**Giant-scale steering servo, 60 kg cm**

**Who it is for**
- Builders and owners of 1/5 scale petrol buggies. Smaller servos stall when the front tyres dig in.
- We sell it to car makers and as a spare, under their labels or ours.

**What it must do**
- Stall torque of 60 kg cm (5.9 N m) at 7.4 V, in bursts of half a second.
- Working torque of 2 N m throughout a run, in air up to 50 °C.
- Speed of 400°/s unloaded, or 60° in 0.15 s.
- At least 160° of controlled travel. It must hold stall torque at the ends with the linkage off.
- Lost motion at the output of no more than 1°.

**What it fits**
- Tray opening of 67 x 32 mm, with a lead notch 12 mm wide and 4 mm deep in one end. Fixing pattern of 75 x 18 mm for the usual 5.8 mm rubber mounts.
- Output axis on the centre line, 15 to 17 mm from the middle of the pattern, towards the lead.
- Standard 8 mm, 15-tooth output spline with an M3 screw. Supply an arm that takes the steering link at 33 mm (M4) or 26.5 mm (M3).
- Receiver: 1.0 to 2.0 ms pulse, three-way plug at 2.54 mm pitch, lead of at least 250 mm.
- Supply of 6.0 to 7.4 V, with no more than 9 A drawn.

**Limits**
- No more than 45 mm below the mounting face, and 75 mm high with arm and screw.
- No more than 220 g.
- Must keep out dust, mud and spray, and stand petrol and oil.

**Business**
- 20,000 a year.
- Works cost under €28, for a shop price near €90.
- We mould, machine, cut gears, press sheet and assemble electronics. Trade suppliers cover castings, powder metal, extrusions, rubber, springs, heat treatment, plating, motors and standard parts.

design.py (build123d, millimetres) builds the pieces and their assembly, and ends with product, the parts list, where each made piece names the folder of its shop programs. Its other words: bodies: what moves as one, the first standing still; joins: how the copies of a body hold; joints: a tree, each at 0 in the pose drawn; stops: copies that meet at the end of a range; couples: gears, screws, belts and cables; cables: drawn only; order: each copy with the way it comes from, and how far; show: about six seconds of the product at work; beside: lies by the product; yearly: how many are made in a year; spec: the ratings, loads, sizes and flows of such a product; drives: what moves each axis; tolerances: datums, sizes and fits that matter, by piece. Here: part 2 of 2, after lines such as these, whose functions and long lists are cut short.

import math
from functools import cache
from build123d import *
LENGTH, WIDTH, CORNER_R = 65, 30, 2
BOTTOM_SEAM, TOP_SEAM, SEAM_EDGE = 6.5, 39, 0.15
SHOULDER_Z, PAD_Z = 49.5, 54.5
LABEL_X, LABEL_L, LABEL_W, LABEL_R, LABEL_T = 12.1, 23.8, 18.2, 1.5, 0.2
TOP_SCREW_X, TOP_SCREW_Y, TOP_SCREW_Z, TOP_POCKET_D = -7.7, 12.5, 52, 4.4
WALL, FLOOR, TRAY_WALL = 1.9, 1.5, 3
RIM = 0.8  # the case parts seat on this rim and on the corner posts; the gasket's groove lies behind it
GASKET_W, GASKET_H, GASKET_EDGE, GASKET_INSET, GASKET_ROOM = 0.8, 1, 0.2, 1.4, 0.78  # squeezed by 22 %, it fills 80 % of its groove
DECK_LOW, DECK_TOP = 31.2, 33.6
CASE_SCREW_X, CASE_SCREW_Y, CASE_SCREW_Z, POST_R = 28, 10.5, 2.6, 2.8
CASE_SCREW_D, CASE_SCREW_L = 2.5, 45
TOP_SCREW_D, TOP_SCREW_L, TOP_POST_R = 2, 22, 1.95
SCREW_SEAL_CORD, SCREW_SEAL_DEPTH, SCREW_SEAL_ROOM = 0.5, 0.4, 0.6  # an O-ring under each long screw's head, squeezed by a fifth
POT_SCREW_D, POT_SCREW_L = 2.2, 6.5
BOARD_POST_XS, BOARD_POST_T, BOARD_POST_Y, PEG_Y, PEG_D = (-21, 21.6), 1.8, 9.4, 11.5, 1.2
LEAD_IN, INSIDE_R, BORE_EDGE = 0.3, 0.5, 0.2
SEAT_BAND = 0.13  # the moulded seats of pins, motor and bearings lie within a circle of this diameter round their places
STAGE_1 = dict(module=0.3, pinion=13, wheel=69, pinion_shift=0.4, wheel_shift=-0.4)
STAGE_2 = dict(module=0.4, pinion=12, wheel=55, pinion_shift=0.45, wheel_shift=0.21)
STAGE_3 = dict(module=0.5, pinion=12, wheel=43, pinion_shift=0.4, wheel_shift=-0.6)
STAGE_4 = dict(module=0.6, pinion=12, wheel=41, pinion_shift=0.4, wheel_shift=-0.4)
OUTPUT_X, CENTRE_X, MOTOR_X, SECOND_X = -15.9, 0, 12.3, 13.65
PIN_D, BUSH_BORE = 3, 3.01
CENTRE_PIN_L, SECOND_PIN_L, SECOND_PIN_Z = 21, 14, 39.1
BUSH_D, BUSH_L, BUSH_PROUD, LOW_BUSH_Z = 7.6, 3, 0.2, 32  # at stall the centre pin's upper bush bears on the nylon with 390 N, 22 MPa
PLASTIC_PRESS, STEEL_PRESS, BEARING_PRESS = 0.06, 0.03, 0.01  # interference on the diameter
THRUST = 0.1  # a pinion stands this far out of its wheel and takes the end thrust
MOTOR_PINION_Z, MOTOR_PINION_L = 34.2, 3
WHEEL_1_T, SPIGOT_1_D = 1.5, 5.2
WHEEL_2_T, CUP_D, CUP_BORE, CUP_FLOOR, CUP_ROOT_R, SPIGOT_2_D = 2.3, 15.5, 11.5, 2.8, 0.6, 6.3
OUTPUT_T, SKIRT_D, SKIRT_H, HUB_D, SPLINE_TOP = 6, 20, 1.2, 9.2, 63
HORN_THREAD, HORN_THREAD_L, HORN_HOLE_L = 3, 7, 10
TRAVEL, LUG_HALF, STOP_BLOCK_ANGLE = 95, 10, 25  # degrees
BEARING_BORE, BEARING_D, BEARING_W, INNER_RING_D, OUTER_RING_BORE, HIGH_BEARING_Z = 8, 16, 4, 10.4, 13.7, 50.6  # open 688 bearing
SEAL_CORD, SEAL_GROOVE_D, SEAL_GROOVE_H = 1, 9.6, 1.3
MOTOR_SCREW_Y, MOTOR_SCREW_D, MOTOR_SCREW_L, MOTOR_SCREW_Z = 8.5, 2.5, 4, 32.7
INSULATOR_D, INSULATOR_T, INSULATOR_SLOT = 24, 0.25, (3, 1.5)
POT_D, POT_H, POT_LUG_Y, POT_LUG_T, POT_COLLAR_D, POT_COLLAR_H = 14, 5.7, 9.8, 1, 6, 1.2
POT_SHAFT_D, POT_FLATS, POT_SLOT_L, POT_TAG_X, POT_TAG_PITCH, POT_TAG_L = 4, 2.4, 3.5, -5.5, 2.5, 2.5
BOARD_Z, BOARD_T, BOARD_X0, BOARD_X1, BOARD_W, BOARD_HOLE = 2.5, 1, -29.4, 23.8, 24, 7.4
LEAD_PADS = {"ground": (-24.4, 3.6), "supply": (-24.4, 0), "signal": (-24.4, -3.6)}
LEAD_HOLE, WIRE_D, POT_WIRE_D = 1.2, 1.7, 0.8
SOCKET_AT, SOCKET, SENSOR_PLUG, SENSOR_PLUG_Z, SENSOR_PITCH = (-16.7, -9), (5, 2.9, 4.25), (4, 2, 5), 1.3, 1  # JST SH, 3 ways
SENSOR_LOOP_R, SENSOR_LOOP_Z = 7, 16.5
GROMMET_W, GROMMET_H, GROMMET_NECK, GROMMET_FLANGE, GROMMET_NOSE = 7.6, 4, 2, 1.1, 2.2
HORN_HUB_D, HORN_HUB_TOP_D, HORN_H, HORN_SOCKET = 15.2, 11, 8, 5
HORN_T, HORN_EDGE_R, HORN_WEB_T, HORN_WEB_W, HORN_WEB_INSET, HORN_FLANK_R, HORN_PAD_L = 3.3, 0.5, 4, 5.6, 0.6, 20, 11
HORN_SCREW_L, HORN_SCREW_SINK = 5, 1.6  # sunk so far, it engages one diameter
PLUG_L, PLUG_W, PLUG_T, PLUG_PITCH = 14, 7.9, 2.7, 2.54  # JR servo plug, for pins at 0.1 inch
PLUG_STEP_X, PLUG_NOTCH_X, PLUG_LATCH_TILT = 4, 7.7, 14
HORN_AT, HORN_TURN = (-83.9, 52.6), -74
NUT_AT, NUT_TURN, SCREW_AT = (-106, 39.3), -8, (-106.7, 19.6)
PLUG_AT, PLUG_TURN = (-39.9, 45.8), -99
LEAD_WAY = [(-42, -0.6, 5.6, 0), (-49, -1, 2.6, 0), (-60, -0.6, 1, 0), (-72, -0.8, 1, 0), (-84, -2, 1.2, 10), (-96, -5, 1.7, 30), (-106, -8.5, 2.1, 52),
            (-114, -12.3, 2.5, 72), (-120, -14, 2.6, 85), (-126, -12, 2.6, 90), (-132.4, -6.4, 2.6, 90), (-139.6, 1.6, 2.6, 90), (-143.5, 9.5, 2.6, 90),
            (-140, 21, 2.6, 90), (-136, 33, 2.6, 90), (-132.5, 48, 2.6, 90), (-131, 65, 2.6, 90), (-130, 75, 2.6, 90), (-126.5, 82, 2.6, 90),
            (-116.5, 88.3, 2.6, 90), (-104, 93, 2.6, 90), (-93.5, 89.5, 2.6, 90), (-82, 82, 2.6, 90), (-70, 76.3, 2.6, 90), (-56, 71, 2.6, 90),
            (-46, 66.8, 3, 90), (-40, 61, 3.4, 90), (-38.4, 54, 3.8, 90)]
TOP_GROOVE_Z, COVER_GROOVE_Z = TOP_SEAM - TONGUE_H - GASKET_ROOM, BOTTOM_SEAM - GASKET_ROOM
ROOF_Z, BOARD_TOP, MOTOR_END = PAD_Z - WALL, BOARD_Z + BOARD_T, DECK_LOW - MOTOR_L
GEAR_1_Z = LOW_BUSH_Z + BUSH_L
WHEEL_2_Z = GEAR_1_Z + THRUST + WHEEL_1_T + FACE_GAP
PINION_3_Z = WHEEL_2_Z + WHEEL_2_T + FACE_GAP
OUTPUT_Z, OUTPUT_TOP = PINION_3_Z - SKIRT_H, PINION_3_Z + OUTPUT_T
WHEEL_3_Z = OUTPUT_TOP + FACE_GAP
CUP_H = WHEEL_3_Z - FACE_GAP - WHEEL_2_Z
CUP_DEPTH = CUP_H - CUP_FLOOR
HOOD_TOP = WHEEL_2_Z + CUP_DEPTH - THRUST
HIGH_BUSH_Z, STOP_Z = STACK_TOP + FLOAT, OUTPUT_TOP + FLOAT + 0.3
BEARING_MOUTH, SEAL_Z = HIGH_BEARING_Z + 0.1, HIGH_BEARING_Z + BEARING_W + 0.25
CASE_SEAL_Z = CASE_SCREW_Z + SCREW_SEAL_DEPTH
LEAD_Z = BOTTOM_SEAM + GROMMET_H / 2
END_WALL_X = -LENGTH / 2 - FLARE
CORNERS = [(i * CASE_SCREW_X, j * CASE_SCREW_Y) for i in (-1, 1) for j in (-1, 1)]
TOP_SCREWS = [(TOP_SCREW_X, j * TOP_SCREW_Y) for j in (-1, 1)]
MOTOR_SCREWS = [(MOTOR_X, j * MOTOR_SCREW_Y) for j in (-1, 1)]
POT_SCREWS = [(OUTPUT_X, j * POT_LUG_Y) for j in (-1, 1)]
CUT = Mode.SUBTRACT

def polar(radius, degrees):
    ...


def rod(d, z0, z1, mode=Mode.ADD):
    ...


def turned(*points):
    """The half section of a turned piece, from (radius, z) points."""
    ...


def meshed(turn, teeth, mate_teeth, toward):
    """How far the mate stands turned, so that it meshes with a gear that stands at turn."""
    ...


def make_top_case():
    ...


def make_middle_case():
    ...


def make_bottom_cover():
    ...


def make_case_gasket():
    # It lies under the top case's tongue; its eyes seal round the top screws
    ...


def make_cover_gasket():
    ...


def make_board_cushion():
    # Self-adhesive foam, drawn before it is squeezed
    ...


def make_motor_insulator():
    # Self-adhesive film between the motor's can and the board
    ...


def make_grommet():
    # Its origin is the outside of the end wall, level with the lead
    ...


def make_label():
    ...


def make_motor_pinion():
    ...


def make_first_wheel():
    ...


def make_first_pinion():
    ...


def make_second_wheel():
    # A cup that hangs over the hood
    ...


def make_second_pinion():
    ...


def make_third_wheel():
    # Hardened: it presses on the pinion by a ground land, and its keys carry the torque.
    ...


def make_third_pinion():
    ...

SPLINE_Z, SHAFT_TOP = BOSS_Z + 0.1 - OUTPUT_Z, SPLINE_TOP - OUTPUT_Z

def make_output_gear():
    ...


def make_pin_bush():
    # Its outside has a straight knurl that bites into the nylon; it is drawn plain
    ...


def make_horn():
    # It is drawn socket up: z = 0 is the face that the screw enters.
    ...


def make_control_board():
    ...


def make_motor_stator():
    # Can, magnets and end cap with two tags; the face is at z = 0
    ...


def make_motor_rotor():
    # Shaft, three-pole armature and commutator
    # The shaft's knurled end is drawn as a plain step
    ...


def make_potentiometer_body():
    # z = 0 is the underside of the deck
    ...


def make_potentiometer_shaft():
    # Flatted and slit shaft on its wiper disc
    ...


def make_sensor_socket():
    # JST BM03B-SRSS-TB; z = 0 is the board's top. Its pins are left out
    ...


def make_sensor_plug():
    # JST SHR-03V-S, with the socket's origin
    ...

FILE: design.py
@cache
def make_bearing_inner_ring():
    with BuildPart() as ring:
        rod(INNER_RING_D, 0, BEARING_W)
        rod(BEARING_BORE, 0, BEARING_W, CUT)
    return ring.part


@cache
def make_bearing_outer_ring():
    # One solid with its balls and cage
    with BuildPart() as ring:
        rod(BEARING_D, 0, BEARING_W)
        rod(OUTER_RING_BORE, 0, BEARING_W, CUT)
        rod(BEARING_D - 1, 0.8, BEARING_W - 0.8)
        rod(INNER_RING_D + 0.06, 0, BEARING_W, CUT)
    return ring.part


@cache
def make_o_ring(bore, cord):
    with BuildPart() as seal:
        Torus((bore + cord) / 2, cord / 2)
    return seal.part


@cache
def make_pin(length):
    with BuildPart() as pin:
        rod(PIN_D, 0, length)
        chamfer(pin.edges().filter_by(GeomType.CIRCLE), LEAD_IN)
    return pin.part


@cache
def make_screw(d, length, head_d, head_h, point):
    """A pan head screw with a cross recess; point is the length over which its tip tapers."""
    tip_r = 0.1 * d if point > 0.5 * d else d / 2 - point
    with BuildPart() as screw:
        with BuildSketch(Plane.XZ):
            with BuildLine():
                Polyline((0.3 * head_d, head_h), (0, head_h), (0, -length), (tip_r, -length), (d / 2, point - length), (d / 2, 0), (head_d / 2, 0), (head_d / 2, 0.5 * head_h))
                TangentArc((head_d / 2, 0.5 * head_h), (0.3 * head_d, head_h), tangent=(0, 1))
            make_face()
        revolve(axis=Axis.Z)
        for plane in (Plane.XZ, Plane.YZ):
            with BuildSketch(plane):
                Polygon((-0.1 * d, 0.2 * head_h), (0.1 * d, 0.2 * head_h), (0.6 * d, head_h + 0.2), (-0.6 * d, head_h + 0.2), align=None)
            extrude(amount=0.12 * d, both=True, mode=CUT)
    return screw.part


@cache
def make_nut():
    with BuildPart() as nut:
        with BuildSketch():
            RegularPolygon(5.5 / 2, 6, major_radius=False)
        extrude(amount=2.4)
        revolve(turned((1.5, 0), (2.7, 0), (3.3, 0.35), (3.3, 2.05), (2.7, 2.4), (1.5, 2.4)), Axis.Z, mode=Mode.INTERSECT)
    return nut.part


@cache
def make_plug():
    # The wires enter at x = 0; it stands on its narrow side.
    ways = [(0, PLUG_W / 2 + k * PLUG_PITCH) for k in (-1, 0, 1)]
    with BuildPart() as plug:
        Box(PLUG_L, PLUG_T, PLUG_W, align=(Align.MIN, Align.CENTER, Align.MIN))
        chamfer(plug.edges().filter_by(Axis.X).group_by(Axis.Y)[0], 0.4)
        with BuildSketch(Plane.YZ):
            with Locations(*ways):
                Rectangle(1.7, 1.8)
        extrude(amount=PLUG_L - 0.8, mode=CUT)
        with BuildSketch(Plane.YZ):
            with Locations(*ways):
                Rectangle(1, 1)
        extrude(amount=PLUG_L, mode=CUT)
        # The step behind the wire end, and the notch across the back
        with BuildSketch(Plane.YZ.offset(PLUG_STEP_X)):
            with Locations((0, PLUG_W / 2)):
                Rectangle(2 * PLUG_T, 2 * PLUG_W)
                Rectangle(PLUG_T - 0.2, PLUG_W - 0.2, mode=CUT)
        extrude(amount=0.2, mode=CUT)
        with Locations((PLUG_NOTCH_X, -PLUG_T / 2, PLUG_W / 2)):
            Box(1.2, 0.8, PLUG_W, mode=CUT)
        # A window and a latch over each contact
        with Locations(*[(PLUG_STEP_X + 3, PLUG_T / 2, z) for _, z in ways]):
            Box(5, 1.2, 1.8, mode=CUT)
        with Locations(*[Location((PLUG_STEP_X + 0.2, PLUG_T / 2 - 0.22, z), (0, 0, PLUG_LATCH_TILT)) for _, z in ways]):
            Box(4, 0.4, 1.2, align=(Align.MIN, Align.CENTER, Align.CENTER))
    return plug.part


@cache
def make_plug_contact():
    # Crimp barrel and socket box for a 0.64 mm square pin
    with BuildPart() as contact:
        with BuildSketch(Plane.YZ.offset(1.5)):
            Rectangle(1.66, 1.76)
            Rectangle(0.7, 0.7, mode=CUT)
        extrude(amount=PLUG_L - 2.35)
    return contact.part


# ================================================================ assembly
GEAR_3_TURN = meshed(0, STAGE_4["wheel"], STAGE_4["pinion"], 0)
GEAR_2_TURN = meshed(GEAR_3_TURN, STAGE_3["wheel"], STAGE_3["pinion"], 0)
GEAR_1_TURN = meshed(GEAR_2_TURN, STAGE_2["wheel"], STAGE_2["pinion"], 180)
ROTOR_TURN = meshed(GEAR_1_TURN, STAGE_1["wheel"], STAGE_1["pinion"], 0)
SOCKET_PLACE = Location((*SOCKET_AT, BOARD_TOP))
PLUG_PLACE = Location((*PLUG_AT, 0), (0, 0, PLUG_TURN))
HEAD_DOWN = (180, 0, 0)


def on_axis(x, z, turn=0.0):
    return Location((x, 0, z), (0, 0, turn))


if __name__ == "__main__":
    case_screw = make_screw(CASE_SCREW_D, CASE_SCREW_L, 4.8, 2.07, 2)
    top_screw = make_screw(TOP_SCREW_D, TOP_SCREW_L, 3.8, 1.66, 1.6)
    pot_screw = make_screw(POT_SCREW_D, POT_SCREW_L, 4.2, 1.83, 1.76)
    motor_screw = make_screw(MOTOR_SCREW_D, MOTOR_SCREW_L, 5, 2.1, 0.3)
    horn_screw = make_screw(HORN_THREAD, HORN_SCREW_L, 5.6, 2.4, 0.36)
    assembly = Compound(children=[
        Location((0, 0, 0)) * make_middle_case(),  # Middle case-1
        Location((0, 0, 0)) * make_top_case(),  # Top case-1
        Location((0, 0, 0)) * make_bottom_cover(),  # Bottom cover-1
        on_axis(0, TOP_GROOVE_Z + GASKET_ROOM / 2) * make_case_gasket(),  # Case gasket-1
        on_axis(0, COVER_GROOVE_Z + GASKET_ROOM / 2) * make_cover_gasket(),  # Cover gasket-1
        on_axis(END_WALL_X, LEAD_Z) * make_grommet(),  # Grommet-1
        on_axis(LABEL_X, PAD_Z - LABEL_T) * make_label(),  # Label-1
        *[Location((*at, CASE_SCREW_Z), HEAD_DOWN) * case_screw for at in CORNERS],  # Case screw
        *[Location((*at, TOP_SCREW_Z)) * top_screw for at in TOP_SCREWS],  # Top screw
        *[Location((*at, CASE_SEAL_Z - SCREW_SEAL_DEPTH / 2)) * make_o_ring(CASE_SCREW_D, SCREW_SEAL_CORD) for at in CORNERS],  # Case screw seal
        on_axis(MOTOR_X, DECK_LOW) * make_motor_stator(),  # Motor stator-1
        on_axis(MOTOR_X, DECK_LOW) * make_motor_rotor(),  # Motor rotor-1
        on_axis(MOTOR_X, MOTOR_END - INSULATOR_T) * make_motor_insulator(),  # Motor insulator-1
        *[Location((*at, MOTOR_SCREW_Z)) * motor_screw for at in MOTOR_SCREWS],  # Motor screw
        on_axis(MOTOR_X, MOTOR_PINION_Z, ROTOR_TURN) * make_motor_pinion(),  # Motor pinion-1
        on_axis(CENTRE_X, GEAR_1_Z + THRUST, GEAR_1_TURN) * make_first_wheel(),  # First wheel-1
        on_axis(CENTRE_X, GEAR_1_Z, GEAR_1_TURN) * make_first_pinion(),  # First pinion-1
        on_axis(SECOND_X, WHEEL_2_Z, GEAR_2_TURN) * make_second_wheel(),  # Second wheel-1
        on_axis(SECOND_X, HOOD_TOP, GEAR_2_TURN) * make_second_pinion(),  # Second pinion-1
        on_axis(CENTRE_X, WHEEL_3_Z, GEAR_3_TURN) * make_third_wheel(),  # Third wheel-1
        on_axis(CENTRE_X, PINION_3_Z, GEAR_3_TURN) * make_third_pinion(),  # Third pinion-1
        on_axis(OUTPUT_X, OUTPUT_Z) * make_output_gear(),  # Output gear-1
        on_axis(CENTRE_X, LOW_BUSH_Z) * make_pin(CENTRE_PIN_L),  # Centre pin-1
        on_axis(SECOND_X, SECOND_PIN_Z) * make_pin(SECOND_PIN_L),  # Second pin-1
        *[on_axis(x, z) * make_pin_bush() for x, z in ((CENTRE_X, LOW_BUSH_Z), (CENTRE_X, HIGH_BUSH_Z), (SECOND_X, HIGH_BUSH_Z))],  # Pin bush
        *[on_axis(OUTPUT_X, z) * make_bearing_inner_ring() for z in (OUTPUT_Z, HIGH_BEARING_Z)],  # Bearing inner ring
        *[on_axis(OUTPUT_X, z) * make_bearing_outer_ring() for z in (OUTPUT_Z, HIGH_BEARING_Z)],  # Bearing outer ring
        on_axis(OUTPUT_X, SEAL_Z + SEAL_GROOVE_H / 2) * make_o_ring(BEARING_BORE, SEAL_CORD),  # Shaft seal-1
        on_axis(OUTPUT_X, DECK_LOW) * make_potentiometer_body(),  # Potentiometer body-1
        on_axis(OUTPUT_X, DECK_LOW) * make_potentiometer_shaft(),  # Potentiometer shaft-1
        *[Location((*at, DECK_LOW - POT_H), HEAD_DOWN) * pot_screw for at in POT_SCREWS],  # Potentiometer screw
        on_axis(0, BOARD_Z) * make_control_board(),  # Control board-1
        SOCKET_PLACE * make_sensor_socket(),  # Sensor socket-1
        SOCKET_PLACE * make_sensor_plug(),  # Sensor plug-1
        *[on_axis(x, FLOOR) * make_board_cushion() for x in BOARD_POST_XS],  # Board cushion
        PLUG_PLACE * make_plug(),  # Plug-1
        *[PLUG_PLACE * Pos(0, 0, PLUG_W / 2 + k * PLUG_PITCH) * make_plug_contact() for k in (-1, 0, 1)],  # Plug contact
        Location((*HORN_AT, 0), (0, 0, HORN_TURN)) * make_horn(),  # Horn-1
        Location((*SCREW_AT, 2.4), HEAD_DOWN) * horn_screw,  # Horn screw-1
        Location((*NUT_AT, 0), (0, 0, NUT_TURN)) * make_nut(),  # Link nut-1
    ])


def lead_wire(k, pad, finish):
    """One wire of the lead, from its pad through the grommet into its contact; k is -1, 0 or 1 across the lead."""
    y = -k * WIRE_D
    through = [["case", [*pad, BOARD_Z + 0.3], [0, 0, 1]], ["case", [END_WALL_X + WALL + 1.2, y, LEAD_Z], [-1, 0, 0]],
               ["case", [END_WALL_X - GROMMET_NOSE, y, LEAD_Z], [-1, 0, 0]]]
    into_plug = Vector(*polar(1, PLUG_TURN))
    middles = [Vector(END_WALL_X - GROMMET_NOSE, 0, LEAD_Z), *(Vector(p[:3]) for p in LEAD_WAY), Vector(*PLUG_AT, PLUG_W / 2)]
    for before, here, after, (*_, roll) in zip(middles, middles[1:], middles[2:], LEAD_WAY):
        way = ((here - before).normalized() + (after - here).normalized()).normalized()
        flat, upright = polar(k * WIRE_D, roll)
        through.append(["case", list(here + Vector(-way.Y, way.X).normalized() * flat + Vector(0, 0, upright)), list(way)])
    for depth in (-0.5, 1.5):
        through.append(["case", list(middles[-1] + into_plug * depth + Vector(0, 0, k * PLUG_PITCH)), list(into_plug)])
    return {"d": WIRE_D, "finish": finish, "through": through}


def sensor_wire(k, finish):
    """One wire from the sensor plug to a tag of the potentiometer; its loop lets the board lie 30 mm out of the case. k is -1, 0 or 1."""
    x, y = SOCKET_AT[0] - k * SENSOR_PITCH, SOCKET_AT[1]
    tag = [OUTPUT_X + POT_TAG_X, k * POT_TAG_PITCH, DECK_LOW - POT_H - POT_TAG_L]
    plug_top, z = BOARD_TOP + SENSOR_PLUG_Z + SENSOR_PLUG[2], SENSOR_LOOP_Z + k * SENSOR_PITCH
    middle = SOCKET_AT[0] + SENSOR_LOOP_R - 1
    return {"d": POT_WIRE_D, "finish": finish, "through": [
        ["case", [x, y, plug_top - 1], [0, 0, 1]], ["case", [x, y, plug_top + 1.5], [0, 0, 1]], ["case", [middle, y, z], [1, 0, 0]],
        ["case", [middle + SENSOR_LOOP_R, 0, z], [0, 1, 0]], ["case", [middle, -y - 1, z], [-1, 0, 0]],
        ["case", [tag[0] + 3, tag[1] + 4, z + 1], [-0.7, -0.7, 0.1]], ["case", tag, [0, 0, 1]]]}


def made(folder, material, finish, **more):
    return {"folder": folder, "material": material, "finish": finish, **more}


def hinge(name, x, z, **more):
    return {"name": name, "type": "hinge", "on": "case", "moves": name, "at": [x, 0, z], "axis": [0, 0, 1], **more}


def stage_couple(stage, fast, slow, pinion_copy, wheel_copy):
    return {"follows": fast, "drive": slow, "ratio": -stage["wheel"] / stage["pinion"], "between": [pinion_copy, wheel_copy]}


def true_to_teeth(d, z, face):
    """A pinion's spigot or a wheel's hole, which the teeth are cut true to."""
    return {"datums": [face], "features": [{"at": [0, 0, z], "d": d, "position": 0.04}]}


def from_above(*copies, travel=30):
    return {"put": list(copies), "from": [0, 0, 1], "travel": travel}


def from_below(*copies, travel=30):
    return {"put": list(copies), "from": [0, 0, -1], "travel": travel}


NYLON, GEAR_STEEL, TOUGH_STEEL = "PA6-GF30", "case-hardening steel 16MnCr5", "alloy steel 42CrMo4"
CASE_BLACK, GEAR_GREY = "#25262b plastic", "blackened steel"
MOTOR = "brushed DC motor 24.4 x 27 mm, 7.4 V, 20000 rpm, rated 10 mN m at 2.9 A, stall 34 mN m at 10 A, knurled shaft"
POTENTIOMETER = "servo potentiometer 5 k, 220 degrees, 4 mm flatted and slit shaft"
BEARING = "open ball bearing 688A 8 x 16 x 4, static rating 710 N"
SENSOR_CONNECTOR = "JST SH connector, 3 ways, 1 mm pitch, keyed plug in an upright socket"
PLUG = "JR servo plug, 3 ways, 2.54 mm pitch, with gold-plated crimp contacts"

product = {
    "name": "Giant-scale digital steering servo, 60 kg cm",
    "yearly": 20000,
    "pieces": {
        "Top case": made("top_case", NYLON, CASE_BLACK),
        "Middle case": made("middle_case", NYLON, CASE_BLACK),
        "Bottom cover": made("bottom_cover", NYLON, CASE_BLACK),
        "Horn": made("horn", NYLON, CASE_BLACK),
        "Case gasket": made("case_gasket", "rubber NBR", "black rubber"),
        "Cover gasket": made("cover_gasket", "rubber NBR", "black rubber"),
        "Board cushion": made("board_cushion", "foam", "black foam"),
        "Motor insulator": made("motor_insulator", "PET", "white plastic"),
        "Grommet": made("grommet", "rubber NBR", "black rubber"),
        "Label": made("label", "PET", "#f57c14 plastic"),
        "Motor pinion": made("motor_pinion", "brass C360", "brass"),
        "First wheel": made("first_wheel", TOUGH_STEEL, GEAR_GREY),
        "First pinion": made("first_pinion", GEAR_STEEL, GEAR_GREY),
        "Second wheel": made("second_wheel", TOUGH_STEEL, GEAR_GREY),
        "Second pinion": made("second_pinion", GEAR_STEEL, GEAR_GREY),
        "Third wheel": made("third_wheel", GEAR_STEEL, GEAR_GREY),
        "Third pinion": made("third_pinion", GEAR_STEEL, GEAR_GREY),
        "Output gear": made("output_gear", GEAR_STEEL, "steel",
                            threads=[{"male": False, "d": HORN_THREAD, "pitch": 0.5, "from": [0, 0, SHAFT_TOP], "to": [0, 0, SHAFT_TOP - HORN_THREAD_L]}]),
        "Pin bush": made("pin_bush", "brass C360", "brass"),
        "Control board": made("control_board", "FR4", "red plastic"),
        "Motor stator": {"bought": MOTOR, "material": "steel", "finish": "zinc steel", "grams": 38,
                         "threads": [{"male": False, "d": MOTOR_SCREW_D, "pitch": 0.45, "from": [0, y, 0], "to": [0, y, -2.5]} for _, y in MOTOR_SCREWS]},
        "Motor rotor": {"bought": MOTOR, "material": "steel", "finish": "copper", "grams": 17},
        "Potentiometer body": {"bought": POTENTIOMETER, "material": "PBT-GF30", "finish": "dark green plastic", "grams": 2},
        "Potentiometer shaft": {"bought": POTENTIOMETER, "material": "brass", "finish": "brass", "grams": 1.8},
        "Bearing inner ring": {"bought": BEARING, "material": "bearing steel 100Cr6", "finish": "steel", "grams": 1},
        "Bearing outer ring": {"bought": BEARING, "material": "bearing steel 100Cr6", "finish": "steel", "grams": 2.1},
        "Centre pin": {"bought": f"hardened and ground pin {PIN_D} h5 x {CENTRE_PIN_L}", "material": "bearing steel 100Cr6", "finish": "steel", "grams": 1.1},
        "Second pin": {"bought": f"hardened and ground pin {PIN_D} h5 x {SECOND_PIN_L}", "material": "bearing steel 100Cr6", "finish": "steel", "grams": 0.8},
        "Sensor socket": {"bought": SENSOR_CONNECTOR, "material": "PA6-GF30", "finish": "beige plastic", "grams": 0.1},
        "Sensor plug": {"bought": SENSOR_CONNECTOR, "material": "PBT-GF30", "finish": "white plastic", "grams": 0.1},
        "Shaft seal": {"bought": f"ORING {BEARING_BORE}x{SEAL_CORD}"},
        "Case screw seal": {"bought": f"ORING {CASE_SCREW_D}x{SCREW_SEAL_CORD}"},
        "Case screw": {"bought": f"TAPPING {CASE_SCREW_D}x{CASE_SCREW_L}", "finish": "blackened steel"},
        "Top screw": {"bought": f"TAPPING {TOP_SCREW_D}x{TOP_SCREW_L}", "finish": "blackened steel"},
        "Potentiometer screw": {"bought": f"TAPPING {POT_SCREW_D}x{POT_SCREW_L}"},
        # Motor screws and horn screw are bought with a locking patch on the thread; their names leave it out
        "Motor screw": {"bought": f"ISO7045 M{MOTOR_SCREW_D}x{MOTOR_SCREW_L}"},
        "Horn screw": {"bought": f"ISO7045 M{HORN_THREAD}x{HORN_SCREW_L}", "finish": "blackened steel"},
        "Link nut": {"bought": "ISO4032 M3", "finish": "blackened steel"},
        "Plug": {"bought": PLUG, "material": "PBT-GF30", "finish": "black plastic", "grams": 0.3},
        "Plug contact": {"bought": PLUG, "material": "phosphor bronze", "finish": "gold", "grams": 0.1},
    },
    "tolerances": {
        "First wheel": true_to_teeth(SPIGOT_1_D - STEEL_PRESS, WHEEL_1_T / 4, [SPIGOT_1_D, 0, WHEEL_1_T]),
        "First pinion": true_to_teeth(SPIGOT_1_D, WHEEL_1_T / 4, [PIN_D / 2 + 0.5, 0, 0]),
        "Second wheel": true_to_teeth(SPIGOT_2_D - STEEL_PRESS, CUP_DEPTH + 1, [SPIGOT_2_D, 0, CUP_H]),
        "Second pinion": true_to_teeth(SPIGOT_2_D, 1, [PIN_D / 2 + 0.5, 0, 0]),
        "Middle case": {"datums": [[0, WIDTH / 2 - RIM / 2, TOP_SEAM], [CENTRE_X, 0, LOW_BUSH_Z + 1]],
                        "features": [{"at": [x, 0, z], "position": SEAT_BAND} for x, z in ((MOTOR_X, DECK_LOW + 1), (SECOND_X, SECOND_PIN_Z + 1))]
                        + [{"at": [OUTPUT_X, 0, OUTPUT_Z + 1], "d": BEARING_BORE - 0.02, "position": SEAT_BAND}]},
        "Top case": {"datums": [[0, WIDTH / 2 - RIM / 2, TOP_SEAM], [CENTRE_X, 0, HIGH_BUSH_Z + 1]],
                     "features": [{"at": [x, 0, z], "position": SEAT_BAND} for x, z in ((SECOND_X, HIGH_BUSH_Z + 1), (OUTPUT_X, HIGH_BEARING_Z + 1))]},
    },
    "bodies": {
        "case": ["Middle case-1", "Bearing outer ring-2"],
        "output": ["Output gear-1", "Bearing outer ring-1", "Bearing inner ring-2", "Potentiometer shaft-1"],
        "gear 3": ["Third wheel-1", "Third pinion-1"],
        "gear 2": ["Second wheel-1", "Second pinion-1"],
        "gear 1": ["First wheel-1", "First pinion-1"],
        "rotor": ["Motor rotor-1", "Motor pinion-1"],
    },
    # Each wheel is also keyed by its pinion's teeth, the motor shaft and the bushes are knurled, and label, insulator and cushions are self-adhesive.
    "joins": [
        ["Motor pinion-1", "Motor rotor-1", "press"], ["First wheel-1", "First pinion-1", "press"],
        ["Second wheel-1", "Second pinion-1", "press"], ["Third wheel-1", "Third pinion-1", "press"],
        ["Second pin-1", "Middle case-1", "press"],
        ["Pin bush-1", "Middle case-1", "press"], ["Pin bush-2", "Top case-1", "press"], ["Pin bush-3", "Top case-1", "press"],
        ["Bearing outer ring-1", "Output gear-1", "press"], ["Bearing outer ring-2", "Top case-1", "press"],
        ["Control board-1", "Motor stator-1", "solder"], ["Sensor socket-1", "Control board-1", "solder"],
        ["Label-1", "Top case-1", "glue"], ["Motor insulator-1", "Motor stator-1", "glue"],
        ["Board cushion-1", "Bottom cover-1", "glue"], ["Board cushion-2", "Bottom cover-1", "glue"],
    ],
    "joints": [
        # The range is that between the stops; the controller keeps 5 degrees short of each.
        hinge("output", OUTPUT_X, OUTPUT_TOP, range=[-TRAVEL, TRAVEL]),
        hinge("gear 3", CENTRE_X, WHEEL_3_Z), hinge("gear 2", SECOND_X, WHEEL_2_Z + CUP_H),
        hinge("gear 1", CENTRE_X, GEAR_1_Z + WHEEL_1_T), hinge("rotor", MOTOR_X, DECK_LOW),
    ],
    "stops": [{"joint": "output", "at": at, "between": ["Output gear-1", "Top case-1"]} for at in (-TRAVEL, TRAVEL)],
    "couples": [
        stage_couple(STAGE_4, "gear 3", "output", "Third pinion-1", "Output gear-1"),
        stage_couple(STAGE_3, "gear 2", "gear 3", "Second pinion-1", "Third wheel-1"),
        stage_couple(STAGE_2, "gear 1", "gear 2", "First pinion-1", "Second wheel-1"),
        stage_couple(STAGE_1, "rotor", "gear 1", "Motor pinion-1", "First wheel-1"),
    ],
    # At the 8 A current limit the motor gives 27 mN m: x 298 x 0.73 = 5.9 N m, and the greased train reaches 0.81. 20000 rpm / 298 = 403 degrees a second.
    # The rated 2 N m take 2.5 A, 4.6 W in the winding.
    # At 5.9 N m, with the link in the horn's outer hole, the lower bearing carries up to 600 N and the upper 450 N, of a static rating of 710 N.
    "drives": [{"joint": "output", "by": ["Motor stator-1", "Motor rotor-1"], "rated": 2, "peak": 5.9, "speed": 400, "brake": False}],
    # Rails: 6.0 to 7.4 V, 8 A at most, from the vehicle through the plug and the red and brown wires (20 AWG) to J1, and the fuse F1 ahead of all else;
    #        5 V, 15 mA, from the board's regulator U1, for the controller U2, the current amplifier U4 and the potentiometer.
    # Motor: H-bridge Q1 to Q4; its two tags are soldered into the board at M1. One output of the driver U3 works both gates of a leg, off fast and on slowly,
    #        so no command can short the supply; with both outputs alike the motor is braked.
    # Overload: the shunt R9 and U4 feed a comparator of U2, which chops at 8 A. After 1 s over 2.5 A, U2 falls back to 2.5 A,
    #        and it cuts the drive while the thermistor beside the motor reads over 85 C.
    # Potentiometer: red, white and black wires, 55 mm long, to the keyed socket J2. An open wiper is pulled out of range, and U2 then brakes.
    # Command: the orange wire to J1, and on to a comparator of U2, which takes 3.3 V and 5 V pulses. There is no holding brake and no stop button.
    "cables": [
        lead_wire(-1, LEAD_PADS["ground"], "#4a2018 plastic"), lead_wire(0, LEAD_PADS["supply"], "#e02810 plastic"), lead_wire(1, LEAD_PADS["signal"], "#ff8a10 plastic"),
        sensor_wire(1, "red plastic"), sensor_wire(0, "white plastic"), sensor_wire(-1, "black plastic"),
    ],
    "order": [
        {"put": ["Middle case-1"]},
        from_above("Pin bush-1", "Second pin-1"),
        {"group": "motor", "steps": [{"put": ["Motor stator-1", "Motor rotor-1"]}, from_above("Motor pinion-1", travel=8), from_below("Motor insulator-1", travel=8)]},
        from_below("@motor", travel=40),
        from_above("Motor screw-1", "Motor screw-2"),
        # The potentiometer comes with its wires and their plug
        from_below("Potentiometer body-1", "Potentiometer shaft-1", travel=50),
        from_below("Potentiometer screw-1", "Potentiometer screw-2", travel=35),
        # The lead is threaded through the grommet and soldered to the board on the bench; the sensor is plugged in with the board 30 mm out
        from_below("Grommet-1", travel=12),
        {"group": "board", "steps": [{"put": ["Control board-1"]}, from_above("Sensor socket-1", "Sensor plug-1", travel=12)]},
        from_below("@board"),
        # The case is turned upright, and each gear goes straight down
        from_above("Centre pin-1"),
        {"group": "gear 1", "steps": [{"put": ["First pinion-1"]}, from_below("First wheel-1", travel=8)]},
        from_above("@gear 1"),
        {"group": "gear 2", "steps": [{"put": ["Second pinion-1"]}, from_below("Second wheel-1", travel=8)]},
        from_above("@gear 2"),
        {"group": "output", "steps": [{"put": ["Output gear-1"]}, from_below("Bearing inner ring-1", "Bearing outer ring-1", travel=8)]},
        from_above("@output"),
        {"group": "gear 3", "steps": [{"put": ["Third pinion-1"]}, from_above("Third wheel-1", travel=8)]},
        from_above("@gear 3"),
        from_above("Case gasket-1"),
        {"group": "top", "steps": [{"put": ["Top case-1"]}, from_below("Pin bush-2", "Pin bush-3", "Shaft seal-1", travel=20),
                                   from_below("Bearing inner ring-2", "Bearing outer ring-2", travel=20)]},
        from_above("@top"),
        from_above("Top screw-1", "Top screw-2"),
        {"group": "cover", "steps": [{"put": ["Bottom cover-1"]}, from_above("Cover gasket-1", "Board cushion-1", "Board cushion-2", travel=8)]},
        from_below("@cover", travel=12),
        from_below(*[f"Case screw seal-{k}" for k in (1, 2, 3, 4)], travel=12),
        from_below(*[f"Case screw-{k}" for k in (1, 2, 3, 4)], travel=50),
        from_above("Label-1", travel=12),
        from_above("Plug-1", "Plug contact-1", "Plug contact-2", "Plug contact-3", travel=12),
        from_above("Horn-1", "Horn screw-1", "Link nut-1", travel=12),
    ],
    # Packed loose: the user sets the horn on the spline and holds it with the screw; the nut is for the steering link.
    "beside": ["Horn-1", "Horn screw-1", "Link nut-1"],
    "show": [{"move": {"output": 60}, "seconds": 1.2}, {"move": {"output": -60}, "seconds": 1.6},
             {"move": {"output": 90}, "seconds": 1.6}, {"move": {"output": -90}, "seconds": 1.6}, {"move": {"output": 0}, "seconds": 1}],
    "spec": {
        "grams": 195,
        "volts": 7.4,
        "use": "vehicle, outdoor",
        # Stall torque, and the pull of a link in the horn's outer hole
        "loads": [{"joint": "output", "newton_metres": 5.9}, {"on": "Output gear-1", "newtons": 180, "way": [0, 1, 0], "at": [OUTPUT_X, 0, SPLINE_TOP - HORN_SOCKET + HORN_H - HORN_T / 2]}],
    },
}
